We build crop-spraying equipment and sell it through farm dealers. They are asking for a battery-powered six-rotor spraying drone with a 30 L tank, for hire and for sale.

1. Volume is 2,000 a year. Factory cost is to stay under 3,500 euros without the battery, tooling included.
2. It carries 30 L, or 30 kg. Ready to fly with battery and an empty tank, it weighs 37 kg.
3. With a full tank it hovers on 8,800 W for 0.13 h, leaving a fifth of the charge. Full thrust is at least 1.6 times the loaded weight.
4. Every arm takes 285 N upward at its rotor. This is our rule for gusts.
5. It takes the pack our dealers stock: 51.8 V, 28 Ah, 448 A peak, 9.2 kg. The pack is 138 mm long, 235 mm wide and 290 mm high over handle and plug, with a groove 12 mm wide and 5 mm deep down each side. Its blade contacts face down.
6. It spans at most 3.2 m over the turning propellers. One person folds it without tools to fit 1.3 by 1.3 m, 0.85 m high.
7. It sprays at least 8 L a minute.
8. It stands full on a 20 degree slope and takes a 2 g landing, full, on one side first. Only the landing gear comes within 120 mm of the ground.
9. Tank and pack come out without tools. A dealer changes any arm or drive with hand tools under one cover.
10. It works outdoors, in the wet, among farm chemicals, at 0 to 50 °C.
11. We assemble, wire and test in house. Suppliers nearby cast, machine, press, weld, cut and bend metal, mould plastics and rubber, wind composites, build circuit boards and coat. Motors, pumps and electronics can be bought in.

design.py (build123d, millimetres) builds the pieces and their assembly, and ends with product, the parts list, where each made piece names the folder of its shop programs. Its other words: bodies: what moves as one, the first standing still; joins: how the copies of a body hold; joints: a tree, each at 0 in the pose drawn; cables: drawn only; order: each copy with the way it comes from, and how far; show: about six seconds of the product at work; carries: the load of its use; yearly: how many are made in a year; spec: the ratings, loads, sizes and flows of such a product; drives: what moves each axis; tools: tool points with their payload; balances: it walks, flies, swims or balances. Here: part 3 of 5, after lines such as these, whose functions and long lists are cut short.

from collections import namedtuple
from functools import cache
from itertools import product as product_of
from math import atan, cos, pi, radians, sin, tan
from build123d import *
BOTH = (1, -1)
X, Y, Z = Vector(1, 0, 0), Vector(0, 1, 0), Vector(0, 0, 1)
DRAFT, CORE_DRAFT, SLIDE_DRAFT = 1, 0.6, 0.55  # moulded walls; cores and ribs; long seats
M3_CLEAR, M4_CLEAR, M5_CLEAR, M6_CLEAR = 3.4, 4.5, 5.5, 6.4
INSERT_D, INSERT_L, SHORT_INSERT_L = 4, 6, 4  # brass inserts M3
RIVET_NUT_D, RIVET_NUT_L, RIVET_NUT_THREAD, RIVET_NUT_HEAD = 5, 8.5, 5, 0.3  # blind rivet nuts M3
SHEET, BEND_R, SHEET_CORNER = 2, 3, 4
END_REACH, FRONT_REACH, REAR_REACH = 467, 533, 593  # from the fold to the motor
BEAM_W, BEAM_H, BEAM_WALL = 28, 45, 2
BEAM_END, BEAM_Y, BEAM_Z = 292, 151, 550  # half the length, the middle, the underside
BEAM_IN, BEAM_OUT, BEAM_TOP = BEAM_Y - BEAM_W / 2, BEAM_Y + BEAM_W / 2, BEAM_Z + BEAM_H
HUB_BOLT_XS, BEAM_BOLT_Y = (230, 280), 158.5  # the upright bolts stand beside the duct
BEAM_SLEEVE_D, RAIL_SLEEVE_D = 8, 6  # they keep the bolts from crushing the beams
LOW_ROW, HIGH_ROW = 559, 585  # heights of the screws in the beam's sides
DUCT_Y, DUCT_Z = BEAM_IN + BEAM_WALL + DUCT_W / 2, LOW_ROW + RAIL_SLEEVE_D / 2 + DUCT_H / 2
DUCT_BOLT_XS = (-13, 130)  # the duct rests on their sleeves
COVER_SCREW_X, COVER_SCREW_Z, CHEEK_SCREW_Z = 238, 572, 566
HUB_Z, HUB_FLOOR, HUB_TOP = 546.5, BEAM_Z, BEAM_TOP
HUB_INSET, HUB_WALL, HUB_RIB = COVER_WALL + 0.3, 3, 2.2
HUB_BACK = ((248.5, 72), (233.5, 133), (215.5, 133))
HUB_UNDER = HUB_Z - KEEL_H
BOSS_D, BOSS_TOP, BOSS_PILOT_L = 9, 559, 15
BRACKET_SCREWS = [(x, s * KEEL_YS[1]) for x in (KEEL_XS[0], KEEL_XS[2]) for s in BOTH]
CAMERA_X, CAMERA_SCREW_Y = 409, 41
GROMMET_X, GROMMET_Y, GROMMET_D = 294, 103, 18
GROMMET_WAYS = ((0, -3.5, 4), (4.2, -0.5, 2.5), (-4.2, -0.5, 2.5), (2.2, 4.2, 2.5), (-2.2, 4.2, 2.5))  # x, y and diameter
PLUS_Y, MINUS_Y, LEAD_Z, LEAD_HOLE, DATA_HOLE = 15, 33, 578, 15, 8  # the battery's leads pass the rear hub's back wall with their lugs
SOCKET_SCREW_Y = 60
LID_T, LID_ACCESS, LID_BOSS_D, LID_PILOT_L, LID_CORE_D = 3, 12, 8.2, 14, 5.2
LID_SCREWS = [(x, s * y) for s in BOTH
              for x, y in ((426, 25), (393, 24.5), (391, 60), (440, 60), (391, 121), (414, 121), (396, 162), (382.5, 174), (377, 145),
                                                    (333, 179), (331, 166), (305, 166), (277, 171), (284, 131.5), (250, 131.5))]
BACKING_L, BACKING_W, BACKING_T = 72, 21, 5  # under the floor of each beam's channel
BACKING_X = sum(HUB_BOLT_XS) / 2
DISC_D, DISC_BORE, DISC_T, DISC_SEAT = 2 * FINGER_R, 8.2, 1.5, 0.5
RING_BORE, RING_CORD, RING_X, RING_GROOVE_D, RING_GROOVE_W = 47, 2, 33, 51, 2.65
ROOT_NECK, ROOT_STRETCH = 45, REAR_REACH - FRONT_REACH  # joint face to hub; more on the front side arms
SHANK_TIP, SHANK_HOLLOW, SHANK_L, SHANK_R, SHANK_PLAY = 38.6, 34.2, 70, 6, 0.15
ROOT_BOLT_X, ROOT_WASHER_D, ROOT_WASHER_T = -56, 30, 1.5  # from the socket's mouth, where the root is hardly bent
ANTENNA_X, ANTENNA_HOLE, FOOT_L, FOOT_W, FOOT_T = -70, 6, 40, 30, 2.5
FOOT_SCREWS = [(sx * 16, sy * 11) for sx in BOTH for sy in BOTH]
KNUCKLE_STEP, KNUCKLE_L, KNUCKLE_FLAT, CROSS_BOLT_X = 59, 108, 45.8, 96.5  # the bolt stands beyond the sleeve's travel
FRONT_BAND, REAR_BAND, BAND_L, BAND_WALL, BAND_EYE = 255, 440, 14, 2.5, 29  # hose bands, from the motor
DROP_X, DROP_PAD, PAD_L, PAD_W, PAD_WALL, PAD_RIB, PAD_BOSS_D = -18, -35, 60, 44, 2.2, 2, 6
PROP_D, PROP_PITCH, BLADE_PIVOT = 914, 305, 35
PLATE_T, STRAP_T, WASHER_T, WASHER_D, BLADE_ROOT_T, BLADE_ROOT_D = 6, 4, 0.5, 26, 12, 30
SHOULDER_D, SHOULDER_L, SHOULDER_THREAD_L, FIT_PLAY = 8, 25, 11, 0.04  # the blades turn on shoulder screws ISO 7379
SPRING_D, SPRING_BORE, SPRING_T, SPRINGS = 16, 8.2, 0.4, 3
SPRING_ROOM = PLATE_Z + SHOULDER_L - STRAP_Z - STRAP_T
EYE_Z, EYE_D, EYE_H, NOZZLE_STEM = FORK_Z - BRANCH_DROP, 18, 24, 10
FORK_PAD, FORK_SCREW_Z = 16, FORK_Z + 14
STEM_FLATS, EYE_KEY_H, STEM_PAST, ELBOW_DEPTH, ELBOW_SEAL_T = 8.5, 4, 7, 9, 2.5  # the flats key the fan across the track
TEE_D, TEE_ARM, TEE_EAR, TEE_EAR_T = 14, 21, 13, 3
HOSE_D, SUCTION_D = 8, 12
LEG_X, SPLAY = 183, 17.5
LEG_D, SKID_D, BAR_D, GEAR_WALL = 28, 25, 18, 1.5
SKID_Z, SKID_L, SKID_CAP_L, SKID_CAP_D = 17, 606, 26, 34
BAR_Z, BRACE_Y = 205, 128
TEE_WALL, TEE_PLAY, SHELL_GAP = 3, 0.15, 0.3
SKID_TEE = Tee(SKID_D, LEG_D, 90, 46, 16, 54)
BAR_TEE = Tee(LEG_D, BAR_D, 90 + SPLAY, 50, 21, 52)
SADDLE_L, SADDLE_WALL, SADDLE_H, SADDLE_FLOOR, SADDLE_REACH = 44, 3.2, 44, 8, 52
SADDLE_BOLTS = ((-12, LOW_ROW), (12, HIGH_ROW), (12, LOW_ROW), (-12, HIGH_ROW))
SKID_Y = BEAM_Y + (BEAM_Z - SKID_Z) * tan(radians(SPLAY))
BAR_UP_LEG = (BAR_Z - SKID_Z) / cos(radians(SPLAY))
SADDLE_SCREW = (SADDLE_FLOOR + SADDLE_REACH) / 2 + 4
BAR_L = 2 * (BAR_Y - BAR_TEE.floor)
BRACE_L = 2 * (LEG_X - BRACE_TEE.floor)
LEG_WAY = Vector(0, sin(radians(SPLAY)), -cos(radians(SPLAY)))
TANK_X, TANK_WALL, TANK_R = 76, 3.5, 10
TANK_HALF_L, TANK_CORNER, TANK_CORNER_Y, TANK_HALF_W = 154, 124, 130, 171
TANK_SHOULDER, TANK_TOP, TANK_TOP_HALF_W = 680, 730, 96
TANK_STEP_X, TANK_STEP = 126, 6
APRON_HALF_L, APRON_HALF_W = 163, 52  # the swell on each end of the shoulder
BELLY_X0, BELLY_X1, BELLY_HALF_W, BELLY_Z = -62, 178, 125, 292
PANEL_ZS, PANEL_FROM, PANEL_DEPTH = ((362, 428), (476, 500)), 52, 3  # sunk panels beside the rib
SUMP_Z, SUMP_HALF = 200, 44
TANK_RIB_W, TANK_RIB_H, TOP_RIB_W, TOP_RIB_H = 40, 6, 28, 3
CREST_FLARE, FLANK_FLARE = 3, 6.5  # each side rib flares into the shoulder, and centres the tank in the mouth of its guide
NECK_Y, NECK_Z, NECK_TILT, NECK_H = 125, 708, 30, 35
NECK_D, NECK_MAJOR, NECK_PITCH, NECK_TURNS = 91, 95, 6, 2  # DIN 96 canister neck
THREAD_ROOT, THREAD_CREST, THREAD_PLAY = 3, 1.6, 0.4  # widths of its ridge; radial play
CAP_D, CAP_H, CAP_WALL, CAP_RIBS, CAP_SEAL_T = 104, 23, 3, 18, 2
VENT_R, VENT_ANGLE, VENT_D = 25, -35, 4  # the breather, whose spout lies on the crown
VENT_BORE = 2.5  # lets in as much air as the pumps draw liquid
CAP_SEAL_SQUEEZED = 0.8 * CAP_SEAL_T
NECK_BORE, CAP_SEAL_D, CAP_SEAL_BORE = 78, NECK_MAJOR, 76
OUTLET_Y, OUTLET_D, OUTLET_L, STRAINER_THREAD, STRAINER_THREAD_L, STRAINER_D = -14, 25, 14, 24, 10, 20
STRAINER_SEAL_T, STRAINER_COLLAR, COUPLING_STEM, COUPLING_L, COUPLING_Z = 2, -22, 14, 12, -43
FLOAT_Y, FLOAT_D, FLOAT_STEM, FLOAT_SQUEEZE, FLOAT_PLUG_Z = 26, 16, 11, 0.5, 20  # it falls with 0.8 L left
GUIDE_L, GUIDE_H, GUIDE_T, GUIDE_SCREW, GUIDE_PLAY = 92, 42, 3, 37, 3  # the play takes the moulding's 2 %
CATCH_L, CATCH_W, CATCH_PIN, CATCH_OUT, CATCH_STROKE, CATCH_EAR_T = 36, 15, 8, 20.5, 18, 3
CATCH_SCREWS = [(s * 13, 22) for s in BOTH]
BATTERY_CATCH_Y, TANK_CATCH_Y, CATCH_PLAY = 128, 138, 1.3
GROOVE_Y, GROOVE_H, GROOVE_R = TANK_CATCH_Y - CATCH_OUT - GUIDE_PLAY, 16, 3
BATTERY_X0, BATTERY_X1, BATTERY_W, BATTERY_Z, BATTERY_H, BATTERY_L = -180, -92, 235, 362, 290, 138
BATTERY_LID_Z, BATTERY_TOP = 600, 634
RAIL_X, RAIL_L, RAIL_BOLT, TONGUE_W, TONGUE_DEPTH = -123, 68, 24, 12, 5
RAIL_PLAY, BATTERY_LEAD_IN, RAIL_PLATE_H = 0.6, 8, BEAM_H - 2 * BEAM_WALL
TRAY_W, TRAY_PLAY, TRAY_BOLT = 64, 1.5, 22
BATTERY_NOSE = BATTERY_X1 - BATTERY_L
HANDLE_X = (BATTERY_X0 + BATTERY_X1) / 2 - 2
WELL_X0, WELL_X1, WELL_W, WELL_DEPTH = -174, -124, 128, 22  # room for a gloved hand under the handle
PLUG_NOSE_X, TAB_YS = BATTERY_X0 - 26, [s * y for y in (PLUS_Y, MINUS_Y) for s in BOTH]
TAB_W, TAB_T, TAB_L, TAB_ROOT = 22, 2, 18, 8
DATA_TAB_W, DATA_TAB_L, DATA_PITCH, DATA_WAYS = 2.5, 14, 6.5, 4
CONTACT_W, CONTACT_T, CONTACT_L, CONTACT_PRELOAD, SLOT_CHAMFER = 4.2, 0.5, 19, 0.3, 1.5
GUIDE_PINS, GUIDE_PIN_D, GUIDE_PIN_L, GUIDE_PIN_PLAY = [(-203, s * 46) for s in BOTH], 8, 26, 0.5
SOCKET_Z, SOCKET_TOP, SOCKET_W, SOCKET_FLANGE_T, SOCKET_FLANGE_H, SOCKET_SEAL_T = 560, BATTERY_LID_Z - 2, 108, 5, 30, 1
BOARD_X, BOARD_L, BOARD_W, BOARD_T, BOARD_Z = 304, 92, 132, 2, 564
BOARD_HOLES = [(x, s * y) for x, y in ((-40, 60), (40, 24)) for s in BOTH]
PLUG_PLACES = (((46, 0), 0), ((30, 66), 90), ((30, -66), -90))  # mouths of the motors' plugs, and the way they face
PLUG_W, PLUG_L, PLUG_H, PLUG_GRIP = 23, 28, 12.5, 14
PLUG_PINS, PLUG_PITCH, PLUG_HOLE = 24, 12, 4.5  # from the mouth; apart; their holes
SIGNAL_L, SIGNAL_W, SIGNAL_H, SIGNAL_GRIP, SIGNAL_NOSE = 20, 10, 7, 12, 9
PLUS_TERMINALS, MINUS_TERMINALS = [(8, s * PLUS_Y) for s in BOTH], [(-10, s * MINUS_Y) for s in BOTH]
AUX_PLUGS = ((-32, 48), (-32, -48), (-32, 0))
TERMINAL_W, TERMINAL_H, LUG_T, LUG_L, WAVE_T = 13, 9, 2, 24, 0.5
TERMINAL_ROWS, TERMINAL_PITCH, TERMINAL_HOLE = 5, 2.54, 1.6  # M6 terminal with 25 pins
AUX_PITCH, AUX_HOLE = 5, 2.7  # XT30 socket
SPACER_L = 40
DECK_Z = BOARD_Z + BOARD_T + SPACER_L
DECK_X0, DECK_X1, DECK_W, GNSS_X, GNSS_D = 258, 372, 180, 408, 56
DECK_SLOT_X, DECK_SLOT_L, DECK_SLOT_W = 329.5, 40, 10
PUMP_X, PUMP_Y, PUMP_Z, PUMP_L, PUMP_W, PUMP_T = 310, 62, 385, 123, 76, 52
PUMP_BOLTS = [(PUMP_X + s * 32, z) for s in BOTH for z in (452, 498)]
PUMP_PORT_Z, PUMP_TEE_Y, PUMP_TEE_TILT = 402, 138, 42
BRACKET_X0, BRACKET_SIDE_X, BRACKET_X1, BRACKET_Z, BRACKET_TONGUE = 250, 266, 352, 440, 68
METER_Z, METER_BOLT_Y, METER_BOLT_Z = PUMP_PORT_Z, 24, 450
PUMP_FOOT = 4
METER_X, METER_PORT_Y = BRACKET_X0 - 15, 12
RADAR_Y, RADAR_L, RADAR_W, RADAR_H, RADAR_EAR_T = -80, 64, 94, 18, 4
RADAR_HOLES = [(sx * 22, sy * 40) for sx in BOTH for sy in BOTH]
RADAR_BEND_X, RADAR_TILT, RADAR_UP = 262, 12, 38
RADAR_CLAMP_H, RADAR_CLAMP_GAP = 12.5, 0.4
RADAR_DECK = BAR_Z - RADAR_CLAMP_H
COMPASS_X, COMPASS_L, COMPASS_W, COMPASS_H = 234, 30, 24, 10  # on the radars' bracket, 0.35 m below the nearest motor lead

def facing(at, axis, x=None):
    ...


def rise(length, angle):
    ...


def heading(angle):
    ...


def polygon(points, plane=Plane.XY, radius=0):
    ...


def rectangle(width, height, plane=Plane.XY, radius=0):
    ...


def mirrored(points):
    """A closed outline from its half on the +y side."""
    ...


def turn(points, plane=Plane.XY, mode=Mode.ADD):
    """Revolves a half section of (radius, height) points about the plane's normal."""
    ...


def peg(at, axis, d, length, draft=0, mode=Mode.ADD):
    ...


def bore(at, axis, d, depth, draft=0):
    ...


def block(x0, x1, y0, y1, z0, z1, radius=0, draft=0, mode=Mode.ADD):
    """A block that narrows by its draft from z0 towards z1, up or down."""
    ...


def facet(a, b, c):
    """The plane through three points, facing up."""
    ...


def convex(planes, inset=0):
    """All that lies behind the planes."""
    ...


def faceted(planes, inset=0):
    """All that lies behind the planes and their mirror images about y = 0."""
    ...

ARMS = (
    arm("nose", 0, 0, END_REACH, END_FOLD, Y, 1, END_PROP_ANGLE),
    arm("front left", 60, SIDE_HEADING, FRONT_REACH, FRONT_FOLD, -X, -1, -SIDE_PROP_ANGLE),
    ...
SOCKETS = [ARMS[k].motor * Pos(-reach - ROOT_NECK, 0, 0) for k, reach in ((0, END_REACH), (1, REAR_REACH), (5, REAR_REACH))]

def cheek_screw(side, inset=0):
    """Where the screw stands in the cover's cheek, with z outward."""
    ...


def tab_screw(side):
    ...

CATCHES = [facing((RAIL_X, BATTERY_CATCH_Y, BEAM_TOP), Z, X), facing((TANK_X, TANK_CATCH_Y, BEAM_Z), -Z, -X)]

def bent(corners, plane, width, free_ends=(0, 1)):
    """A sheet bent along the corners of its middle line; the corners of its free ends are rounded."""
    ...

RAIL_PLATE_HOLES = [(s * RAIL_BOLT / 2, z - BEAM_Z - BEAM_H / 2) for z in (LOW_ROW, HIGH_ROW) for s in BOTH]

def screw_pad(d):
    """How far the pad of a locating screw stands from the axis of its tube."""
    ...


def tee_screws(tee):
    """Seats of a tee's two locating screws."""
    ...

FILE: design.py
def saddle_socket():
    """The leg's seat, and beyond its shoulder a hollow up to the floor of the channel."""
    with BuildPart() as socket:
        peg(LEG_WAY * SADDLE_FLOOR, -LEG_WAY, LEG_D - 2 * GEAR_WALL - 1, 2 * SADDLE_FLOOR, 2 * DRAFT)
        split(bisect_by=Plane.XY.offset(-SADDLE_WALL), keep=Keep.BOTTOM)
        peg(LEG_WAY * SADDLE_FLOOR, LEG_WAY, LEG_D + TEE_PLAY, SADDLE_REACH - SADDLE_FLOOR, -CORE_DRAFT)
    return socket.part


def make_leg_saddle(drilled=True):
    """A channel round the beam, whose underside lies at z = 0, over a socket that leans out towards +y."""
    half, socket_d = BEAM_W / 2, LEG_D + 2 * TEE_WALL + 0.8
    with BuildPart() as saddle:
        turn([(0, -2), (socket_d / 2 - 2, -2), (socket_d / 2, SADDLE_FLOOR + 2), (socket_d / 2, SADDLE_REACH), (0, SADDLE_REACH)],
             facing((0, 0, 0), LEG_WAY, X))
        split(bisect_by=Plane.XY.offset(-1), keep=Keep.BOTTOM)
        outer = half + SADDLE_WALL
        channel = [(-outer, SADDLE_H), (-outer, -SADDLE_WALL), (outer, -SADDLE_WALL), (outer, SADDLE_H), (half, SADDLE_H), (half, 0),
                   (-half, 0), (-half, SADDLE_H)]
        for s in BOTH:
            extrude(polygon(channel, facing((0, 0, 0), X * s, Y * s)), SADDLE_L / 2, taper=SLIDE_DRAFT)
        seat = LEG_WAY * SADDLE_SCREW + X * screw_pad(LEG_D)
        peg(seat, -X, BOSS_D, TEE_WALL + 1, -10)
        add(saddle_socket(), mode=Mode.SUBTRACT)
        bore(seat, -X, M4_CLEAR, TEE_WALL + 3)
        for x, z in SADDLE_BOLTS if drilled else ():
            bore((x, outer, z - BEAM_Z), -Y, M4_CLEAR, 2 * outer)
    return saddle.part


def make_skid_cap():
    with BuildPart() as cap:
        peg((0, 0, 0), Z, SKID_CAP_D, SKID_CAP_L, CORE_DRAFT)
        fillet(cap.edges().group_by(Axis.Z)[-1], 5)
        bore((0, 0, 0), Z, SKID_D - 0.6, SKID_CAP_L - 4, CORE_DRAFT)
    return cap.part


# ---------------------------------------------------------------- tank and battery

NECKS = [facing((TANK_X, s * NECK_Y, NECK_Z), (0, s * sin(radians(NECK_TILT)), cos(radians(NECK_TILT))), X) for s in BOTH]


def rounded(planes, inset):
    with BuildPart() as body:
        add(faceted(planes, inset))
        fillet(body.edges(), TANK_R - inset)
    return body.part


def ridge(root, crest, z, turns):
    """A right-handed thread that winds up from a height; it stands on the radius `root`."""
    buried, wide = root + (root - crest) / 4, THREAD_ROOT / 2 + (THREAD_ROOT - THREAD_CREST) / 8
    section = [(buried, -wide), (crest, -THREAD_CREST / 2), (crest, THREAD_CREST / 2), (buried, wide)]
    with BuildLine() as path:
        Helix(NECK_PITCH, turns * NECK_PITCH, root)
    with BuildPart() as coil:
        sweep(polygon(section, Plane.XZ), path.line, is_frenet=True)
    return Pos(0, 0, z) * coil.part


@cache
def tank_body(inset=0):
    """The tank as a solid: shoulder, raised top, belly with its sump, ribs and necks. With an inset it is the room inside."""
    ends = lambda half: [facing((TANK_X + s * half, 0, 0), X * s) for s in BOTH]
    slope = facet((0, TANK_HALF_W, TANK_SHOULDER), (1, TANK_HALF_W, TANK_SHOULDER), (0, TANK_TOP_HALF_W, TANK_TOP))
    corners = [facing((TANK_X + s * TANK_HALF_L, TANK_CORNER_Y, 0), (s * (TANK_HALF_W - TANK_CORNER_Y), TANK_HALF_L - TANK_CORNER, 0))
               for s in BOTH]
    shoulder = [facing((0, 0, BEAM_TOP), -Z), facing((0, 0, TANK_TOP - TANK_STEP), Z), facing((0, TANK_HALF_W, 0), Y), slope,
                *ends(TANK_HALF_L), *corners]
    funnel = [facet((0, BELLY_HALF_W, BELLY_Z), (1, BELLY_HALF_W, BELLY_Z), (0, SUMP_HALF, SUMP_Z))]
    funnel += [facet((x, 0, BELLY_Z - 45), (x, 1, BELLY_Z - 45), (TANK_X + s * SUMP_HALF, 0, SUMP_Z))
               for x, s in ((BELLY_X0, -1), (BELLY_X1, 1))]
    belly = [facing((0, 0, TANK_SHOULDER - 20), Z), facing((0, 0, SUMP_Z), -Z), facing((0, BELLY_HALF_W, 0), Y),
             facing((BELLY_X0, 0, 0), -X), facing((BELLY_X1, 0, 0), X)]
    ramp = lambda half, at, way: [facing(Vector(at) + X * (TANK_X + s * half), X * s + way) for s in BOTH]
    with BuildPart() as body:
        add(rounded(shoulder, inset))
        swell = [facing((TANK_X + s * APRON_HALF_L, APRON_HALF_W, 0), X * s + Y) for s in BOTH]
        add(rounded([facing((0, 0, BEAM_TOP + 4), -Z), facing((0, 0, TANK_TOP - TANK_STEP - 3), Z), facing((0, TANK_TOP_HALF_W - 10, 0), Y),
                     *ends(APRON_HALF_L), *swell], inset))
        add(rounded(belly + [facing(p.origin, -p.z_dir) for p in funnel], inset))
        sunk = BELLY_HALF_W - PANEL_DEPTH
        with BuildPart(mode=Mode.SUBTRACT):
            for s, side, (low, high) in product_of(BOTH, BOTH, PANEL_ZS):
                edges = [facing((TANK_X + s * PANEL_FROM, sunk, 0), -X * s - Y), facing((0, sunk, low), -Z - Y),
                         facing((0, sunk, high), Z - Y)]
                panel = convex([facing((0, sunk, 0), -Y), facing((0, sunk + 10, 0), Y), *edges], -inset)
                add(panel if side > 0 else panel.mirror(Plane.XZ))
        roof = facing((0, TANK_TOP_HALF_W - 2, TANK_TOP), slope.z_dir)
        add(faceted([facing((0, 0, TANK_TOP - 20), -Z), facing((0, 0, TANK_TOP), Z), roof,
                     *ramp(TANK_STEP_X - TANK_STEP, (0, 0, TANK_TOP), Z), *ends(TANK_STEP_X + 8)], inset))
        crest = TANK_TOP + TOP_RIB_H
        add(faceted([facing((0, 0, TANK_TOP - 10), -Z), facing((0, 0, crest), Z), facing((0, TANK_TOP_HALF_W - 4, crest), slope.z_dir),
                     *ramp(TOP_RIB_W / 2, (0, 0, crest), Z)], inset))
        flank = BELLY_HALF_W + TANK_RIB_H
        add(faceted([facing((0, 0, TANK_SHOULDER - 20), Z), facing((0, flank, BELLY_Z + 12), Y - Z), facing((0, 0, BELLY_Z - 20), -Z),
                     facing((0, flank, 0), Y),
                     *ramp(TANK_RIB_W / 2, (0, flank, 0), Y), *ends(TANK_RIB_W)], inset))
        ledge = BEAM_Z - (CATCH_W + CATCH_PIN) / 2 - CATCH_PLAY
        for s in BOTH:  # the catch's groove runs out at both ends, so that the mould opens
            middle = facing((TANK_X, s * BEAM_IN, ledge + GROOVE_H / 2), X, Y)
            groove = rectangle(2 * (BEAM_IN - GROOVE_Y + inset), GROOVE_H + 2 * inset, middle, GROOVE_R + inset)
            extrude(groove, TANK_HALF_L, both=True, mode=Mode.SUBTRACT)
        for neck in NECKS:
            r, top = NECK_D / 2 - inset, NECK_H - inset
            turn([(0, -24), (r - 2.5, -24), (r + 8.5 - inset / 4, -5), (r, 9 - inset / 4), (r, top - 1), (r - 1, top), (0, top)], neck)
            if not inset:
                add(neck.location * ridge(NECK_D / 2, NECK_MAJOR / 2, NECK_H - THREAD_ROOT - NECK_TURNS * NECK_PITCH, NECK_TURNS))
        if inset:  # the wall rounds itself over the step from belly to shoulder
            fillet(body.faces().filter_by_position(Axis.Z, BEAM_TOP + inset - 0.01, BEAM_TOP + inset + 0.01)[0].inner_wires()[0].edges(),
                   inset + 1)
        flares = [facing((TANK_X + s * TANK_RIB_W / 2, flank, BEAM_TOP - FLANK_FLARE), (X * s + Y).normalized() - Z) for s in BOTH]
        add(faceted([*flares, facing((0, flank, BEAM_TOP - CREST_FLARE), Y - Z), *ends(TANK_RIB_W + 10),
                     facing((0, 0, BEAM_TOP + 12), Z), facing((0, 0, BEAM_TOP - 20), -Z)], inset))
    return body.part


def make_tank(opened=True):
    with BuildPart() as tank:
        add(tank_body())
        add(tank_body(TANK_WALL), mode=Mode.SUBTRACT)
        if opened:
            for neck in NECKS:
                bore(neck.offset(NECK_H).origin, -neck.z_dir, NECK_BORE, 2 * TANK_WALL)
            for y, d in ((OUTLET_Y, OUTLET_D), (FLOAT_Y, FLOAT_D)):
                bore((TANK_X, y, SUMP_Z), Z, d, 2 * TANK_WALL)
    return tank.part


def make_tank_cap():
    """The underside of the crown lies at z = 0. Its thread bears on the underside of the neck's."""
    r, skirt_h = NECK_MAJOR / 2 + THREAD_PLAY, CAP_H - CAP_WALL
    neck_ridge = -CAP_SEAL_SQUEEZED - THREAD_ROOT - NECK_TURNS * NECK_PITCH
    with BuildPart() as cap:
        turn([(r + 0.6, -skirt_h), (r + CAP_WALL, -skirt_h), (r + CAP_WALL - 0.5, CAP_WALL - 1.5), (r + CAP_WALL - 2, CAP_WALL),
              (r - 6, CAP_WALL), (r - 7, CAP_WALL - 0.6),
              (30, CAP_WALL - 0.6), (29, CAP_WALL), (0, CAP_WALL), (0, 0), (r, 0), (r, 0.8 - skirt_h)])
        add(Rot(0, 0, 180) * ridge(r, NECK_D / 2 + THREAD_PLAY, neck_ridge + (NECK_PITCH - THREAD_ROOT - THREAD_CREST) / 2,
                                   NECK_TURNS - 0.5))
        for k in range(CAP_RIBS):
            peg(heading(360 * k / CAP_RIBS) * (CAP_D / 2 - 1.7) - Z * skirt_h, Z, 3.4, skirt_h, 1.5)
        with Locations(heading(VENT_ANGLE) * VENT_R):
            Hole(VENT_D / 2)
    return cap.part


def make_cap_seal():
    with BuildPart() as seal:
        peg((0, 0, 0), Z, CAP_SEAL_D, CAP_SEAL_T)
        Hole(CAP_SEAL_BORE / 2)
    return seal.part


def make_cap_vent():
    r, level, reach = VENT_D / 2, CAP_WALL + VENT_D / 2 + 0.4, CAP_D / 2 - VENT_R + 3
    with BuildPart() as vent:
        turn([(0, level + r + 0.5), (r + 0.8, level + r + 0.5), (r + 0.8, CAP_WALL), (r, CAP_WALL), (r, 0), (7, 0), (7, -0.6), (0, -2)])
        peg((0, 0, level), X, VENT_D, reach)
        bore((0, 0, level), X, VENT_BORE, reach)
        bore((0, 0, level + r / 2), -Z, VENT_BORE, 2 * level)
    return vent.part


def make_tank_outlet():
    """A threaded boss on a flange under the sump."""
    with BuildPart() as outlet:
        turn([(0, TANK_WALL), (OUTLET_D / 2, TANK_WALL), (OUTLET_D / 2, 0), (20, 0), (20, -4), (16, -6), (16, -OUTLET_L), (0, -OUTLET_L)])
        Hole(STRAINER_D / 2 + 0.2)
        bore((0, 0, -OUTLET_L), Z, STRAINER_THREAD, STRAINER_THREAD_L)
    return outlet.part


def make_strainer():  # the mesh in its windows and the valve in its stem are left out
    """It screws out from below for rinsing. Its valve shuts when the coupling is taken off."""
    r, seat, end = STRAINER_D / 2, -OUTLET_L - 0.8 * STRAINER_SEAL_T, STRAINER_COLLAR - COUPLING_L
    shoulder_z, stem = STRAINER_THREAD_L - OUTLET_L - 1, COUPLING_STEM / 2
    with BuildPart() as strainer:
        turn([(0, 40), (r - 1, 40), (r, 39), (r, shoulder_z), (STRAINER_THREAD / 2, shoulder_z), (STRAINER_THREAD / 2, seat), (16, seat),
              (16, STRAINER_COLLAR), (stem, STRAINER_COLLAR), (stem, end + 1), (stem - 1, end), (0, end)])
        for s in BOTH:  # wings
            block(-2, 2, s * 15, s * 22, seat, STRAINER_COLLAR, 1)
            block(s * 2, s * r, -r, r, TANK_WALL, 36, mode=Mode.SUBTRACT)
        bore((0, 0, 36), -Z, STRAINER_D - 4, 36 + OUTLET_L)
        bore((0, 0, end), Z, SUCTION_D - 2, -end)
    return strainer.part


def make_hose_coupling():  # its thumb latch and its valve are left out
    with BuildPart() as coupling:
        peg((0, 0, STRAINER_COLLAR), -Z, COUPLING_STEM + 8, STRAINER_COLLAR - COUPLING_Z + 10)
        peg((0, 0, COUPLING_Z), X, SUCTION_D + 6, 28)
        bore((0, 0, STRAINER_COLLAR), -Z, COUPLING_STEM, COUPLING_L)
        bore((0, 0, STRAINER_COLLAR), -Z, SUCTION_D - 2, STRAINER_COLLAR - COUPLING_Z + 7)
        bore((0, 0, COUPLING_Z), X, SUCTION_D, 28)
    return coupling.part


def make_level_switch():
    with BuildPart() as switch:
        turn([(0, 10), (6, 10), (6, 4), (12, 4), (12, 2), (FLOAT_STEM / 2, 2), (FLOAT_STEM / 2, -8), (7.5, -9), (7.5, -10), (4, -11),
              (4, -22), (7.5, -24), (7.5, -58), (0, -60)])
    return switch.part


def make_level_plug():
    with BuildPart() as plug:
        peg((0, 0, 4), Z, 16, FLOAT_PLUG_Z)
        chamfer(plug.edges().group_by(Axis.Z)[-1], 1)
        bore((0, 0, 4), Z, 12, 6)
    return plug.part


def make_level_seal():
    """A bush that is drawn into the tank's wall by its squeeze."""
    with BuildPart() as seal:
        r = FLOAT_D / 2 + FLOAT_SQUEEZE
        turn([(FLOAT_STEM / 2, 2), (12, 2), (12, 0), (r, 0), (r, -6), (FLOAT_D / 2 - 0.5, -8), (FLOAT_STEM / 2, -8)])
    return seal.part


def battery_block(z0, z1):
    block(BATTERY_X0, BATTERY_X1, -BATTERY_W / 2, BATTERY_W / 2, z0, z1, 6)
    for s in BOTH:
        block(RAIL_X - TONGUE_W / 2, RAIL_X + TONGUE_W / 2, s * (BATTERY_W / 2 - TONGUE_DEPTH), s * BATTERY_W, z0, z1, mode=Mode.SUBTRACT)
        block(BATTERY_X0 + 12, BATTERY_X0 + 18, s * (BATTERY_W / 2 - 3), s * BATTERY_W, z0, z1, mode=Mode.SUBTRACT)


def handle_well():
    block(WELL_X0, WELL_X1, -WELL_W / 2, WELL_W / 2, BATTERY_TOP, BATTERY_TOP - WELL_DEPTH, 6, mode=Mode.SUBTRACT)


TABS = [Pos(PLUG_NOSE_X, y, BATTERY_LID_Z) for y in TAB_YS]
DATA_TABS = [Pos(PLUG_NOSE_X + (k - (DATA_WAYS - 1) / 2) * DATA_PITCH, 0, BATTERY_LID_Z) for k in range(DATA_WAYS)]


def battery_tab(width, length):  # its head is moulded into the lid
    half = [(TAB_T, TAB_ROOT), (TAB_T, TAB_ROOT - 2), (TAB_T / 2, TAB_ROOT - 2), (TAB_T / 2, 3 - length), (0.4, -length)]
    with BuildPart() as tab:
        extrude(polygon(half + [(-y, z) for y, z in reversed(half)], Plane.YZ), width / 2, both=True)
    return tab.part


def make_battery_tab():
    return battery_tab(TAB_W, TAB_L)


def make_data_tab():
    return battery_tab(DATA_TAB_W, DATA_TAB_L)


def fork_contact(tab_width):
    """A sprung fork, drawn into each side of its tab by its preload."""
    half, waist = CONTACT_W / 2, TAB_T / 2 - CONTACT_PRELOAD
    leg = [(half, -CONTACT_L), (half, -12), (waist + CONTACT_T, -6.5), (half, -2), (half - CONTACT_T / 2, -2), (waist, -6.5),
           (half - CONTACT_T, -12), (half - CONTACT_T, CONTACT_T - CONTACT_L)]
    with BuildPart() as contact:
        extrude(polygon(leg + [(-y, z) for y, z in reversed(leg)], Plane.YZ), tab_width / 2 + 1, both=True)
    return contact.part


def make_socket_contact():
    return fork_contact(TAB_W)


def make_data_contact():
    return fork_contact(DATA_TAB_W)


def make_battery_case():
    half, top = BATTERY_W / 2, BATTERY_TOP - 6
    with BuildPart() as case:
        battery_block(BATTERY_Z, top)
        side = [(half - BATTERY_LEAD_IN, BATTERY_Z), (half + 1, BATTERY_Z + BATTERY_LEAD_IN + 1), (half + 1, top)]
        extrude(polygon(side + [(-y, z) for y, z in reversed(side)], Plane.YZ), BATTERY_X0, mode=Mode.INTERSECT)
        handle_well()
        for s, k in product_of(BOTH, range(7)):  # a row of notches in each side
            x = BATTERY_X0 + 9 + 10.5 * k
            block(x, x + 7, s * (half - 1.5), s * (half + 1), BATTERY_LID_Z + 8, BATTERY_LID_Z + 14, mode=Mode.SUBTRACT)
        bore((RAIL_X, half, BEAM_TOP + CATCH_W / 2), -Y, CATCH_PIN + 2, TONGUE_DEPTH + 6)  # for the catch
    return case.part

def make_battery_lid():
    under = BATTERY_TOP - 6
    with BuildPart() as lid:
        battery_block(under, BATTERY_TOP)
        block(BATTERY_X0 + 6, BATTERY_X0 + 22, -88, 88, BATTERY_TOP, BATTERY_TOP - 2, 2, mode=Mode.SUBTRACT)
        block(BATTERY_X1 - 24, BATTERY_X1 - 4, -32, 32, BATTERY_TOP, BATTERY_TOP - 2, 2, mode=Mode.SUBTRACT)  # charge gauge
        peg((BATTERY_X1 - 14, -22, BATTERY_TOP - 2), Z, 12, 1.5)  # power button
        handle_well()
        with BuildPart() as nose:
            extrude(polygon(mirrored([(BATTERY_X0, 66), (BATTERY_NOSE + 14, 58), (BATTERY_NOSE, 36)]), Plane.XY.offset(BATTERY_LID_Z)),
                    BATTERY_TOP - BATTERY_LID_Z)
            chamfer(nose.edges().group_by(Axis.Z)[-1].sort_by(Axis.X)[:-1], 5)
        add([spot * make_battery_tab() for spot in TABS] + [spot * make_data_tab() for spot in DATA_TABS], mode=Mode.SUBTRACT)
        for x, y in GUIDE_PINS:
            r = GUIDE_PIN_D / 2
            turn([(0, 0), (r, 0), (r, GUIDE_PIN_L - 6), (r - 2.5, GUIDE_PIN_L), (0, GUIDE_PIN_L)], facing((x, y, BATTERY_LID_Z), -Z))
        for s in BOTH:
            block(HANDLE_X - 13, HANDLE_X + 13, s * 84, s * 104, BATTERY_TOP, BATTERY_TOP + 12, 3)
            bore((HANDLE_X, s * 84, BATTERY_TOP + 6), Y * s, 6, 10)
    return lid.part


def make_battery_handle():
    top = BATTERY_Z + BATTERY_H
    with BuildPart() as handle:
        arch = [(-84, BATTERY_TOP + 1), (-84, top - 4), (-76, top), (76, top), (84, top - 4), (84, BATTERY_TOP + 1), (72, BATTERY_TOP + 1),
                (66, top - 7), (-66, top - 7), (-72, BATTERY_TOP + 1)]
        extrude(polygon(arch, Plane.YZ.offset(HANDLE_X), 2), 10, both=True)
        for s in BOTH:
            peg((HANDLE_X, s * 84, BATTERY_TOP + 6), Y * s, 6, 10)
    return handle.part


def socket_flange(start, end):
    """A slab on the rear hub's back wall, between two distances from it."""
    wall = lambda z: -HUB_BACK[0][0] - rise(z - HUB_Z, DRAFT)
    low, high = SOCKET_Z, SOCKET_Z + SOCKET_FLANGE_H
    extrude(polygon([(wall(low) + start, low), (wall(low) + end, low), (wall(high) + end, high), (wall(high) + start, high)], Plane.XZ),
            SOCKET_SCREW_Y + 7, both=True)
    for s in BOTH:
        bore((wall(high), s * SOCKET_SCREW_Y, LEAD_Z), X, M4_CLEAR, 2 * SOCKET_FLANGE_T)


def make_socket_seal():
    with BuildPart() as seal:
        socket_flange(0, SOCKET_SEAL_T)
        for y, d in [(y, LEAD_HOLE) for y in TAB_YS] + [(0, DATA_HOLE)]:
            bore((-HUB_BACK[0][0] - 2, y, LEAD_Z), X, d, SOCKET_FLANGE_T)
    return seal.part


def make_battery_socket():
    half, flare = CONTACT_W / 2, CONTACT_W / 2 + SLOT_CHAMFER
    with BuildPart() as socket:
        socket_flange(SOCKET_SEAL_T, SOCKET_SEAL_T + SOCKET_FLANGE_T)
        block(SOCKET_FLANGE_T - HUB_BACK[0][0], BATTERY_X0 - 10, -SOCKET_W / 2, SOCKET_W / 2, SOCKET_Z, SOCKET_TOP, 2)
        slot = [(flare, 0), (half, -SLOT_CHAMFER), (half, -CONTACT_L), (-half, -CONTACT_L), (-half, -SLOT_CHAMFER), (-flare, 0)]
        for tabs, width in ((TABS, TAB_W), (DATA_TABS, DATA_TAB_W)):
            for x, y, _ in (tab.position for tab in tabs):
                extrude(polygon(slot, facing((x, y, SOCKET_TOP), X, Y)), width / 2 + 1, both=True, mode=Mode.SUBTRACT)
        r = (GUIDE_PIN_D + GUIDE_PIN_PLAY) / 2
        for x, y in GUIDE_PINS:
            turn([(0, 0), (r + SLOT_CHAMFER, 0), (r, SLOT_CHAMFER), (r, GUIDE_PIN_L), (0, GUIDE_PIN_L)], facing((x, y, SOCKET_TOP), -Z),
                 Mode.SUBTRACT)
    return socket.part


# ---------------------------------------------------------------- pumps, sensors and boards


def make_pump_bracket():
    top, back = HUB_UNDER - SHEET / 2, BRACKET_X0 + SHEET / 2
    side, x0 = PUMP_Y - SHEET / 2, BRACKET_SIDE_X
    with BuildPart() as bracket:
        add(bent([(-side, BRACKET_Z), (-side, top), (side, top), (side, BRACKET_Z)], Plane.YZ.offset((x0 + BRACKET_X1) / 2),
                 BRACKET_X1 - x0))
        add(bent([(back, BRACKET_Z), (back, top), (x0 + 1, top)], Plane.XZ, BRACKET_TONGUE, free_ends=[0]))
        for x, y in BRACKET_SCREWS:
            bore((x, y, HUB_UNDER), -Z, M4_CLEAR, SHEET)
        for x, z in PUMP_BOLTS:
            bore((x, -PUMP_Y, z), Y, M4_CLEAR, 2 * PUMP_Y)
        for s in BOTH:
            bore((BRACKET_X0, s * METER_BOLT_Y, METER_BOLT_Z), X, M4_CLEAR, SHEET)
    return bracket.part


def make_pump():
    """The foot lies on y = 0, with the motor up and the head down; the inlet points to -y and the outlet to +y."""
    port, axis = PUMP_PORT_Z - PUMP_Z, PUMP_T / 2 + 1
    with BuildPart() as pump:
        peg((0, axis, 50), Z, PUMP_T - 3, PUMP_L - 50)
        chamfer(pump.edges().group_by(Axis.Z)[-1], 1.5)
        block(-PUMP_W / 2, PUMP_W / 2, 0, PUMP_FOOT, PUMP_BOLTS[0][1] - PUMP_Z - 8, PUMP_BOLTS[1][1] - PUMP_Z + 7)
        block(-25, 25, 1, PUMP_T, 34, 56, 8)
        block(-28, 28, 1, PUMP_T, 6, 34, 6)
        block(-16, 16, 10, PUMP_T - 8, 6, 0, 6)
        peg((0, 1, port), -Y, SUCTION_D + 6, 9)
        peg((0, PUMP_T, port), Y, HOSE_D, PUMP_TEE_Y - PUMP_Y - PUMP_T - TEE_ARM + 10)
        bore((0, -8, port), Y, SUCTION_D, 8)
        bore((0, -8, port), Y, 5, 2 * PUMP_T)
        for x, z in PUMP_BOLTS:
            bore((x - PUMP_X, 0, z - PUMP_Z), Y, M4_CLEAR, PUMP_FOOT)
    return pump.part


def make_flow_meter():
    with BuildPart() as meter:
        block(BRACKET_X0 - 28, BRACKET_X0, -30, 30, METER_Z - 16, METER_Z + 26, 6)
        block(BRACKET_X0 - PUMP_FOOT, BRACKET_X0, -METER_BOLT_Y - 7, METER_BOLT_Y + 7, METER_Z + 20, METER_BOLT_Z + 8)
        peg((METER_X, 0, METER_Z - 16), -Z, SUCTION_D + 6, 14)
        for s in BOTH:
            peg((BRACKET_X0, s * METER_PORT_Y, METER_Z), X, SUCTION_D + 6, 10)
            bore((METER_X - 6, s * METER_PORT_Y, METER_Z), X, SUCTION_D, 40)
            bore((BRACKET_X0, s * METER_BOLT_Y, METER_BOLT_Z), -X, M4_CLEAR, PUMP_FOOT)
        bore((METER_X, 0, METER_Z - 30), Z, SUCTION_D, 32)
        bore((METER_X, -METER_PORT_Y, METER_Z), Y, SUCTION_D - 2, 2 * METER_PORT_Y)
    return meter.part


UPSTAND = Vector(-sin(radians(RADAR_TILT)), 0, cos(radians(RADAR_TILT)))
RADAR_CORNER = Vector(RADAR_BEND_X, 0, RADAR_DECK - SHEET / 2)
RADAR_SEATS = [facing((LEG_X, RADAR_Y, RADAR_DECK - SHEET), -Z, X),
               facing(RADAR_CORNER + Y * RADAR_Y + UPSTAND * RADAR_UP, Y.cross(UPSTAND), -UPSTAND).offset(SHEET / 2)]


def make_radar_bracket():
    top = RADAR_CORNER + UPSTAND * (RADAR_UP + RADAR_L / 2)
    with BuildPart() as bracket:
        add(bent([(LEG_X - RADAR_L / 2, RADAR_CORNER.Z), (RADAR_CORNER.X, RADAR_CORNER.Z), (top.X, top.Z)], Plane.XZ.offset(-RADAR_Y),
                 RADAR_W))
        for seat in RADAR_SEATS:
            for x, y in RADAR_HOLES:
                bore(seat.from_local_coords((x, y)), -seat.z_dir, M4_CLEAR, SHEET)
    return bracket.part


def make_radar_clamp():
    """Half a collar for the crossbar, whose axis is y."""
    x, high = RADAR_HOLES[0][0], RADAR_CLAMP_H - RADAR_CLAMP_GAP
    with BuildPart() as clamp:
        r = RADAR_CLAMP_H - 0.1
        turn([(0, -6), (r - 0.3, -5.6), (r, 0), (r - 0.3, 5.6), (0, 6)], facing((0, 0, 0), Y))
        split(bisect_by=Plane.XY.offset(RADAR_CLAMP_GAP))
        block(-x, x, -2, 2, RADAR_CLAMP_GAP, RADAR_CLAMP_H, draft=DRAFT)
        for s in BOTH:
            peg((s * x, 0, RADAR_CLAMP_GAP), Z, BOSS_D + 2, high, DRAFT)
            bore((s * x, 0, RADAR_CLAMP_GAP), Z, M4_CLEAR + 0.3, high, CORE_DRAFT)
        bore((0, -10, 0), Y, BAR_D, 20)
    return clamp.part


def make_radar():
    with BuildPart() as radar:
        block(-RADAR_L / 2, RADAR_L / 2, -RADAR_W / 2 + 13, RADAR_W / 2 - 13, 0, RADAR_H, 5, 3)
        fillet(radar.edges().group_by(Axis.Z)[-1], 2)
        block(-RADAR_L / 2, RADAR_L / 2, -RADAR_W / 2, RADAR_W / 2, 0, RADAR_EAR_T, 6)
        with Locations(*[(x, y, RADAR_EAR_T) for x, y in RADAR_HOLES]):
            Hole(M4_CLEAR / 2, RADAR_EAR_T)
    return radar.part


def make_camera():
    """A forward camera between two floodlights, under a plate whose top lies at z = 0."""
    with BuildPart() as camera:
        block(-9, 9, -CAMERA_SCREW_Y - 7, CAMERA_SCREW_Y + 7, 0, -PUMP_FOOT, 4)
        block(-14, 18, -33, 33, -PUMP_FOOT, -32, 6)
        block(-8, 8, -8, 8, 0, -2 * PUMP_FOOT, mode=Mode.SUBTRACT)  # clears the root's nut
        for y, d in ((0, 16), (21, 20), (-21, 20)):
            peg((18, y, -18), X, d, 6, 8)
        with Locations((0, CAMERA_SCREW_Y), (0, -CAMERA_SCREW_Y)):
            Hole(M4_CLEAR / 2, PUMP_FOOT)
    return camera.part


def antenna(d, length, collar):
    """An aerial on a foot with four screws; its coaxial lead leaves through a spigot."""
    with BuildPart() as aerial:
        peg((0, 0, 0), Z, d, length, DRAFT)
        fillet(aerial.edges().group_by(Axis.Z)[-1], d / 4)
        peg((0, 0, 0), Z, collar, 8)
        block(-FOOT_L / 2, FOOT_L / 2, -FOOT_W / 2, FOOT_W / 2, 0, FOOT_T, 4)
        peg((0, 0, 0), -Z, ANTENNA_HOLE - 0.2, 6)
        with Locations(*FOOT_SCREWS):
            Hole(M3_CLEAR / 2)
    return aerial.part


def make_survey_antenna():
    return antenna(26, 60, 29)


def make_whip_antenna():
    return antenna(9, 82, 12)


def make_distribution_board():
    with BuildPart() as board:
        block(-BOARD_L / 2, BOARD_L / 2, -BOARD_W / 2, BOARD_W / 2, 0, BOARD_T)
        with Locations(*BOARD_HOLES):
            Hole(1.6)
        with Locations(*[Location(mouth, angle) for mouth, angle in PLUG_PLACES]), Locations(*[(-PLUG_PINS, s * PLUG_PITCH / 2)
                for s in BOTH]):
            Hole(PLUG_HOLE / 2)
        with Locations(*PLUS_TERMINALS, *MINUS_TERMINALS), GridLocations(TERMINAL_PITCH, TERMINAL_PITCH, TERMINAL_ROWS, TERMINAL_ROWS):
            Hole(TERMINAL_HOLE / 2)
        with Locations(*AUX_PLUGS), GridLocations(AUX_PITCH, 0, 2, 1):
            Hole(AUX_HOLE / 2)
    return board.part


def make_board_plug():  # with its mouth at x = 0
    with BuildPart() as plug:
        block(-PLUG_L, 0, -PLUG_W / 2, PLUG_W / 2, 0, PLUG_H)
        add(plug_nose(), mode=Mode.SUBTRACT)
        for s in BOTH:
            peg((-PLUG_PINS, s * PLUG_PITCH / 2, 0), -Z, PLUG_HOLE - 0.3, BOARD_T + 1.5)
    return plug.part


def plug_nose():
    half, high = PLUG_W / 2 - 1.2, PLUG_H - 1.2
    with BuildPart() as nose:
        extrude(polygon([(-half, 1.2), (half - 2.5, 1.2), (half, 3.7), (half, high - 2.5), (half - 2.5, high), (-half, high)],
                        Plane.YZ), -10)
    return nose.part


def make_lead_plug():
    with BuildPart() as plug:
        block(0, PLUG_GRIP, -PLUG_W / 2, PLUG_W / 2, 0, PLUG_H)
        add(plug_nose())
    return plug.part


def signal_nose(mode):
    half, high = SIGNAL_W / 2 - 1, SIGNAL_H - 1
    extrude(polygon([(-half, 1), (half, 1), (half, high - 1.5), (half - 1.5, high), (-half, high)], Plane.YZ), -SIGNAL_NOSE, mode=mode)


def make_signal_socket():  # with its mouth at x = 0
    with BuildPart() as socket:
        block(-SIGNAL_L, 0, -SIGNAL_W / 2, SIGNAL_W / 2, 0, SIGNAL_H)
        signal_nose(Mode.SUBTRACT)
    return socket.part


def make_signal_plug():
    with BuildPart() as plug:
        block(0, SIGNAL_GRIP, -SIGNAL_W / 2, SIGNAL_W / 2, 0.5, SIGNAL_H)
        signal_nose(Mode.ADD)
    return plug.part


def make_terminal():  # its pins are left out
    with BuildPart() as terminal:
        block(-TERMINAL_W / 2, TERMINAL_W / 2, -TERMINAL_W / 2, TERMINAL_W / 2, 0, TERMINAL_H, 1)
        Hole(3)
    return terminal.part


def make_cable_lug():
    with BuildPart() as lug:
        block(-7, 10, -6.5, 6.5, 0, LUG_T, 2)
        peg((8, 0, LEAD_Z - BOARD_Z - BOARD_T - TERMINAL_H), X, 10.6, LUG_L - 14)
        Hole(M6_CLEAR / 2)
    return lug.part


def make_spacer():
    with BuildPart() as spacer:
        with BuildSketch():
            RegularPolygon(2.75, 6, major_radius=False)
        extrude(amount=SPACER_L)
        peg((0, 0, 0), -Z, 3, 7)
        bore((0, 0, SPACER_L), -Z, 3, 10)
    return spacer.part


def make_avionics_plate():
    with BuildPart() as deck:
        with BuildSketch():
            with Locations(((DECK_X0 + DECK_X1) / 2, 0)):
                RectangleRounded(DECK_X1 - DECK_X0, DECK_W, 8)
            with Locations((GNSS_X, 0)):
                Circle(GNSS_D / 2)
            with Locations(((DECK_X1 + GNSS_X) / 2, 0)):
                Rectangle(GNSS_X - DECK_X1, 30)
            with Locations(*[(BOARD_X + x, y) for x, y in BOARD_HOLES]):
                Circle(M3_CLEAR / 2, mode=Mode.SUBTRACT)
            with Locations((DECK_SLOT_X, 0)):
                SlotOverall(DECK_SLOT_L, DECK_SLOT_W, rotation=90, mode=Mode.SUBTRACT)
        extrude(amount=SHEET)
    return deck.part


def module(length, width, height):
    """A cased unit with a row of sockets in each end."""
    with BuildPart() as case:
        block(-length / 2, length / 2, -width / 2, width / 2, 0, height, 3)
        chamfer(case.edges().group_by(Axis.Z)[-1], 1.5)
        for s in BOTH:
            block(-length / 2 + 6, length / 2 - 6, s * width / 2, s * (width / 2 - 1), 3, height - 4, mode=Mode.SUBTRACT)
    return case.part


def make_flight_controller():
    return module(46, 72, 18)


def make_power_module():
    return module(34, 36, 14)


def make_receiver():
    return module(30, 46, 14)


def make_bus_hub():
    return module(30, 46, 12)


def make_satellite_receiver():
    with BuildPart() as puck:
        peg((0, 0, 0), Z, GNSS_D - 2, 15, 3)
        fillet(puck.edges().group_by(Axis.Z)[-1], 5)
    return puck.part


def make_compass():
    with BuildPart() as compass:
        block(-COMPASS_L / 2, COMPASS_L / 2, -COMPASS_W / 2, COMPASS_W / 2, 0, COMPASS_H, 3)
        fillet(compass.edges().group_by(Axis.Z)[-1], 2)
    return compass.part


def make_grommet():  # it closes on each of its five leads
    with BuildPart() as grommet:
        r, t = GROMMET_D / 2, HUB_FLOOR - HUB_Z
        turn([(0, -1.5), (r + 2, -1.5), (r + 2, 0), (r, 0), (r, t), (r + 1, t), (r, t + 1.5), (0, t + 1.5)])
        for x, y, d in GROMMET_WAYS:
            with Locations((x, y)):
                Hole(d / 2)
    return grommet.part


# ---------------------------------------------------------------- standard parts


def screw(d, length, head_d, head_h, key=0, dome=0):
    """The origin is under the head. With no key it is a pan-head tapping screw."""
    with BuildPart() as body:
        r, tip = d / 2, (0.12 * d, 0.12 * d) if key else (0.4 * d, 0.8 * d)
        crown = dome or 0.1 * head_h
        turn([(0, -length), (r - tip[0], -length), (r, tip[1] - length), (r, 0), (head_d / 2, 0), (head_d / 2, head_h - crown),
              (head_d / 2 - 0.4 * crown, head_h - 0.45 * crown),
              (head_d / 2 - 1.2 * crown, head_h), (0, head_h)])
        with BuildSketch(Plane.XY.offset(head_h)):
            if key:
                RegularPolygon(key / 2, 6, major_radius=False)
            else:
                Rectangle(d, d / 4)
                Rectangle(d / 4, d)
        extrude(amount=-0.55 * head_h, mode=Mode.SUBTRACT)
    return body.part


@cache
def cap_screw(d, length):  # ISO 4762
    return screw(d, length, {4: 7, 5: 8.5, 6: 10}[d], d, d - 1)


@cache
def button_screw(d, length):  # ISO 7380
    return screw(d, length, {3: 5.7, 4: 7.6, 5: 9.5, 6: 10.5}[d], 0.55 * d, {3: 2, 4: 2.5, 5: 3, 6: 4}[d], 0.44 * d)


@cache
def tapping_screw(d, length):
    return screw(d, length, 1.9 * d, 0.83 * d, dome=0.3 * d)


@cache
def lock_nut(d):  # ISO 10511
    flats, hexagon, high = {4: (7, 3.2, 5), 5: (8, 4.7, 6.2), 6: (10, 5.2, 7)}[d]
    with BuildPart() as nut:
        with BuildSketch():
            RegularPolygon(flats / 2, 6, major_radius=False)
        extrude(amount=hexagon)
        peg((0, 0, hexagon), Z, 0.94 * flats, high - hexagon, 18)
        Hole(d / 2)
    return nut.part


def make_lock_ring():
    with BuildPart() as ring:
        Torus((RING_BORE + RING_CORD) / 2, RING_CORD / 2)
    return ring.part


def sleeve(d, bore_d, length):
    with BuildPart() as tube:
        peg((0, 0, 0), -Z, d, length)
        Hole(bore_d / 2)
    return tube.part


def washer(d, bore_d, thickness):
    with BuildPart() as ring:
        peg((0, 0, 0), Z, d, thickness)
        Hole(bore_d / 2)
    return ring.part


def make_lug_washer():  # DIN 137, pressed flat
    return washer(12, M6_CLEAR, WAVE_T)


def make_blade_spring():  # as fitted, the three in one piece
    inner, outer, high, land = SPRING_BORE / 2, SPRING_D / 2, SPRING_ROOM / SPRINGS, 0.4
    section = [(outer, 0), (outer, SPRING_T), (inner + land, high), (inner, high), (inner, high - SPRING_T), (outer - land, 0)]
    with BuildPart() as stack:
        for k in range(SPRINGS):
            turn([(r, k * high + (high - z if k % 2 else z)) for r, z in section])
    return stack.part


def make_friction_washer():
    return washer(WASHER_D, SHOULDER_D + 0.2, WASHER_T)


def make_friction_disc():
    return washer(DISC_D, DISC_BORE, DISC_T)


def make_root_washer():
    return washer(ROOT_WASHER_D, 5.3, ROOT_WASHER_T)


def make_elbow_seal():
    return washer(NOZZLE_STEM, 5, ELBOW_SEAL_T)


def make_strainer_seal():
    return washer(31, STRAINER_THREAD, STRAINER_SEAL_T)


def make_keeper_sleeve():
    return sleeve(BEAM_SLEEVE_D, 5.3, HUB_TOP - HUB_FLOOR)


def make_cross_sleeve():
    return sleeve(BEAM_SLEEVE_D, 6.2, KNUCKLE_FLAT)


def make_beam_sleeve():
    return sleeve(BEAM_SLEEVE_D, 5.3, BEAM_H - BEAM_WALL)


def make_rail_sleeve():
    return sleeve(RAIL_SLEEVE_D, 4.3, BEAM_W - BEAM_WALL)


def make_rivet_nut():  # the bulge behind the wall is left out
    with BuildPart() as nut:
        peg((0, 0, 0), -Z, RIVET_NUT_D, RIVET_NUT_L)
        peg((0, 0, 0), Z, RIVET_NUT_D + 0.8, RIVET_NUT_HEAD)
        Hole(1.5)
        bore((0, 0, RIVET_NUT_HEAD), -Z, 4, RIVET_NUT_HEAD + RIVET_NUT_L - RIVET_NUT_THREAD)
    return nut.part


def make_insert():
    return sleeve(INSERT_D, 3, INSERT_L)


def make_antenna_insert():  # it and its screw end inside the root's wall, clear of the leads
    return sleeve(INSERT_D, 3, SHORT_INSERT_L)


# ---------------------------------------------------------------- where each copy stands

HALF_TURNS = (Location(), Rot(0, 0, 180))  # front and rear; left and right
SIDE_ARMS = [a for a in ARMS if a.reach != END_REACH]
FRONT_ARMS = [a for a in ARMS if a.reach == FRONT_REACH]
SHORT_ARMS = [a for a in ARMS if a.reach != FRONT_REACH]


def seat(at, axis=Z, x=None):
    return facing(at, axis, x).location


def on(frames, *spots):
    return [frame * spot for frame in frames for spot in spots]


def nuts(bolts, grip):
    return [bolt * seat((0, 0, -grip), -Z) for bolt in bolts]


def inboard(a):
    """The side of a drop, along its own y, that faces the middle of the aircraft."""
    return 1 if Plane(a.motor).y_dir.X * a.motor.position.X < 0 else -1


def elbow_place(a, end):
    return a.motor * DROP * Pos(end, 0, EYE_Z + EYE_H) * Rot(0, 0, inboard(a) * (150 if end > 0 else 30))


def drop_tee_place(a):
    return a.motor * DROP * Rot(0, 0, 90 - 90 * inboard(a)) * Pos(0, FORK_PAD + TEE_D / 2 + 0.1, FORK_SCREW_Z + TEE_EAR)


def upright(a):
    """An arm's frame at its fold, with z up."""
    return seat(a.hinge.position, Z, Plane(a.hinge).x_dir)


def open_side(a):
    """The side of an arm, along its motor's y, on which the leads pass the hinge."""
    return 1 if Plane(a.hinge).y_dir.dot(Plane(a.motor).y_dir) > 0 else -1


def root_tip(a):
    return -(ROOT_NECK + SHANK_L + (ROOT_STRETCH if a.reach == FRONT_REACH else 0))


def band_distance(a):
    return FRONT_BAND if a.reach == FRONT_REACH else REAR_BAND


DROP = Pos(DROP_X, 0, DROP_PAD)
HINGES, MOTORS, PROPS = [a.hinge for a in ARMS], [a.motor for a in ARMS], [a.prop for a in ARMS]
DROPS = [a.motor * DROP for a in SIDE_ARMS]
PIVOTS = [Rot(0, 0, angle) * Pos(BLADE_PIVOT, 0, 0) for angle in (0, 180)]
LEGS = on(HALF_TURNS, *[seat((s * LEG_X, SKID_Y, SKID_Z), -LEG_WAY, X) for s in BOTH])  # front left, rear left, rear right, front right
SADDLES = on(HALF_TURNS, *[Pos(s * LEG_X, BEAM_Y, BEAM_Z) for s in BOTH])
BOARDS = on(HALF_TURNS, Pos(BOARD_X, 0, BOARD_Z))
PLUGS = [Location((x, y, BOARD_T), angle) for (x, y), angle in PLUG_PLACES]
TERMINAL_SPOTS = PLUS_TERMINALS + MINUS_TERMINALS
TERMINALS = on(BOARDS, *[Pos(x, y, BOARD_T) for x, y in TERMINAL_SPOTS])
# On the rear board the link's lugs lie on the battery's, so that the front motors' current doesn't pass that board
BATTERY_LUGS = [terminal * Location((0, 0, TERMINAL_H), 180) for terminal in TERMINALS[4:]]
LINK_LUGS = [board * Location((x, y, BOARD_T + TERMINAL_H + lift), 90 if y > 0 else -90)
             for board, lift in zip(BOARDS, (0, LUG_T)) for x, y in TERMINAL_SPOTS]
MOUTHS, UPRIGHTS = on(HALF_TURNS, *SOCKETS), [upright(a) for a in ARMS]
OUTLET, FLOAT = Pos(TANK_X, OUTLET_Y, SUMP_Z), seat((TANK_X, FLOAT_Y, SUMP_Z), -Z, X)
CAPS = [neck.offset(NECK_H + CAP_SEAL_SQUEEZED).location for neck in NECKS]
PUMPS = [Location((PUMP_X, s * PUMP_Y, PUMP_Z), 90 - 90 * s) for s in BOTH]
PUMP_TEES = [seat((PUMP_X, s * PUMP_TEE_Y, PUMP_PORT_Z), -Y * s, X - Z * rise(1, PUMP_TEE_TILT)) for s in BOTH]
DECK = DECK_Z + SHEET
BEAM_MIDDLE = BEAM_Z + BEAM_H / 2
RAILS = [seat((RAIL_X, s * BEAM_IN, BEAM_MIDDLE), -Y * s, X * s) for s in BOTH]
GUIDES = [seat((TANK_X, s * BEAM_IN, BEAM_MIDDLE), -Y * s, X * s) for s in BOTH]
SADDLE_FACE = BEAM_OUT + SADDLE_WALL
CLIP_X = LEG_X + SADDLE_BOLTS[0][0]

place = {}
place["Front hub"], place["Rear hub"] = ([spot] for spot in HALF_TURNS)
place["Cover"] = list(HALF_TURNS)
place["Cover gasket"] = on(HALF_TURNS, Pos(0, 0, HUB_TOP))
place["Cover screw"], place["Cover tab screw"] = (on(HALF_TURNS, *[screw_seat(s).location for s in BOTH])
                                                  for screw_seat in (cheek_screw, tab_screw))

place["Insert"] = on(HALF_TURNS, *[Pos(BOARD_X + x, y, BOARD_Z) for x, y in BOARD_HOLES],
                     *[cheek_screw(s, HUB_INSET + 0.1).location for s in BOTH])
place["Grommet"] = [Location((GROMMET_X, s * GROMMET_Y, HUB_Z), 90 - 90 * s) for s in BOTH]
place["Left beam"], place["Right beam"] = ([Pos(0, s * BEAM_Y, BEAM_MIDDLE)] for s in BOTH)
place["Cable duct"] = on(HALF_TURNS, Pos(0, DUCT_Y, DUCT_Z))
place["Hub plate"] = on(HALF_TURNS, Pos(0, 0, HUB_TOP))
place["Hub plate screw"] = on(place["Hub plate"], *[Pos(x, y, LID_T) for x, y in LID_SCREWS])
place["Backing plate"] = on(HALF_TURNS, *[Pos(BACKING_X, s * BEAM_BOLT_Y, HUB_Z - BACKING_T) for s in BOTH])
place["Hub bolt"] = on(place["Hub plate"], *[Pos(x, s * BEAM_BOLT_Y, LID_T) for x in HUB_BOLT_XS for s in BOTH])
place["Hub nut"] = nuts(place["Hub bolt"], LID_T + HUB_TOP - HUB_Z + BACKING_T)
place["Rivet nut"] = on(HALF_TURNS, *[seat((COVER_SCREW_X, s * BEAM_OUT, COVER_SCREW_Z), Y * s) for s in BOTH])
place["Battery tray"] = [Pos(RAIL_X, 0, 0)]
place["Tray bolt"] = [Pos(RAIL_X + sx * TRAY_BOLT, sy * BEAM_BOLT_Y, BEAM_TOP) for sx in BOTH for sy in BOTH]
place["Tray nut"] = nuts(place["Tray bolt"], BEAM_H + SHEET)
place["Battery rail"], place["Tank guide"] = RAILS, GUIDES
place["Rail plate"] = [seat((RAIL_X, s * BEAM_OUT, BEAM_MIDDLE), Y * s, -X * s) for s in BOTH]
place["Rail bolt"], place["Rail plate screw"] = (on(place["Rail plate"], *[Pos(x, y, SHEET) for x, y in row])
                                                 for row in (RAIL_PLATE_HOLES[:2], RAIL_PLATE_HOLES[2:]))
place["Duct bolt"] = [seat((x, s * BEAM_OUT, LOW_ROW), Y * s) for s in BOTH for x in DUCT_BOLT_XS]
place["Rail nut"] = nuts(place["Rail bolt"], SHEET + BEAM_W + GUIDE_T) + nuts(place["Duct bolt"], BEAM_W)
place["Beam sleeve"] = on(place["Hub bolt"], Pos(0, 0, -LID_T)) + place["Tray bolt"]
place["Rail sleeve"] = on(place["Rail bolt"], Pos(0, 0, -SHEET)) + place["Duct bolt"]
place["Catch body"] = place["Catch pin"] = [catch.location for catch in CATCHES]
place["Catch screw"] = on(place["Catch body"], *[Pos(x, y, CATCH_EAR_T) for x, y in CATCH_SCREWS])
place["Guide screw"] = on(GUIDES, *[Pos(s * GUIDE_SCREW, LOW_ROW - BEAM_MIDDLE, GUIDE_T) for s in BOTH])

place["Leg"] = on(LEGS, Pos(0, 0, SKID_TEE.floor))
place["Skid tee"] = on(LEGS, Rot(90, 0, 0))
place["Crossbar shell"] = place["Crossbar back shell"] = on(LEGS, seat((0, 0, BAR_UP_LEG), -X, -Z))
place["Leg saddle"] = SADDLES
place["Skid"] = on(HALF_TURNS, seat((-SKID_L / 2, SKID_Y, SKID_Z), X, -LEG_WAY))
place["Skid cap"] = on(HALF_TURNS, *[seat((s * (SKID_L / 2 - SKID_CAP_L + 4), SKID_Y, SKID_Z), X * s) for s in BOTH])
place["Crossbar"] = [seat((s * LEG_X, -BAR_L / 2, BAR_Z), Y, X) for s in BOTH]
place["Brace tee"] = [seat((s * LEG_X, BRACE_Y, BAR_Z), Z, Y * s) for s in BOTH]
place["Brace"] = [seat((-BRACE_L / 2, BRACE_Y, BAR_Z), X, Y)]
place["Skid screw"] = on(place["Skid tee"], *[Pos(at) for at in tee_screws(SKID_TEE)])
place["Leg bolt"], place["Crossbar bolt"] = (on(place["Crossbar shell"], Pos(at)) for at in tee_screws(BAR_TEE))
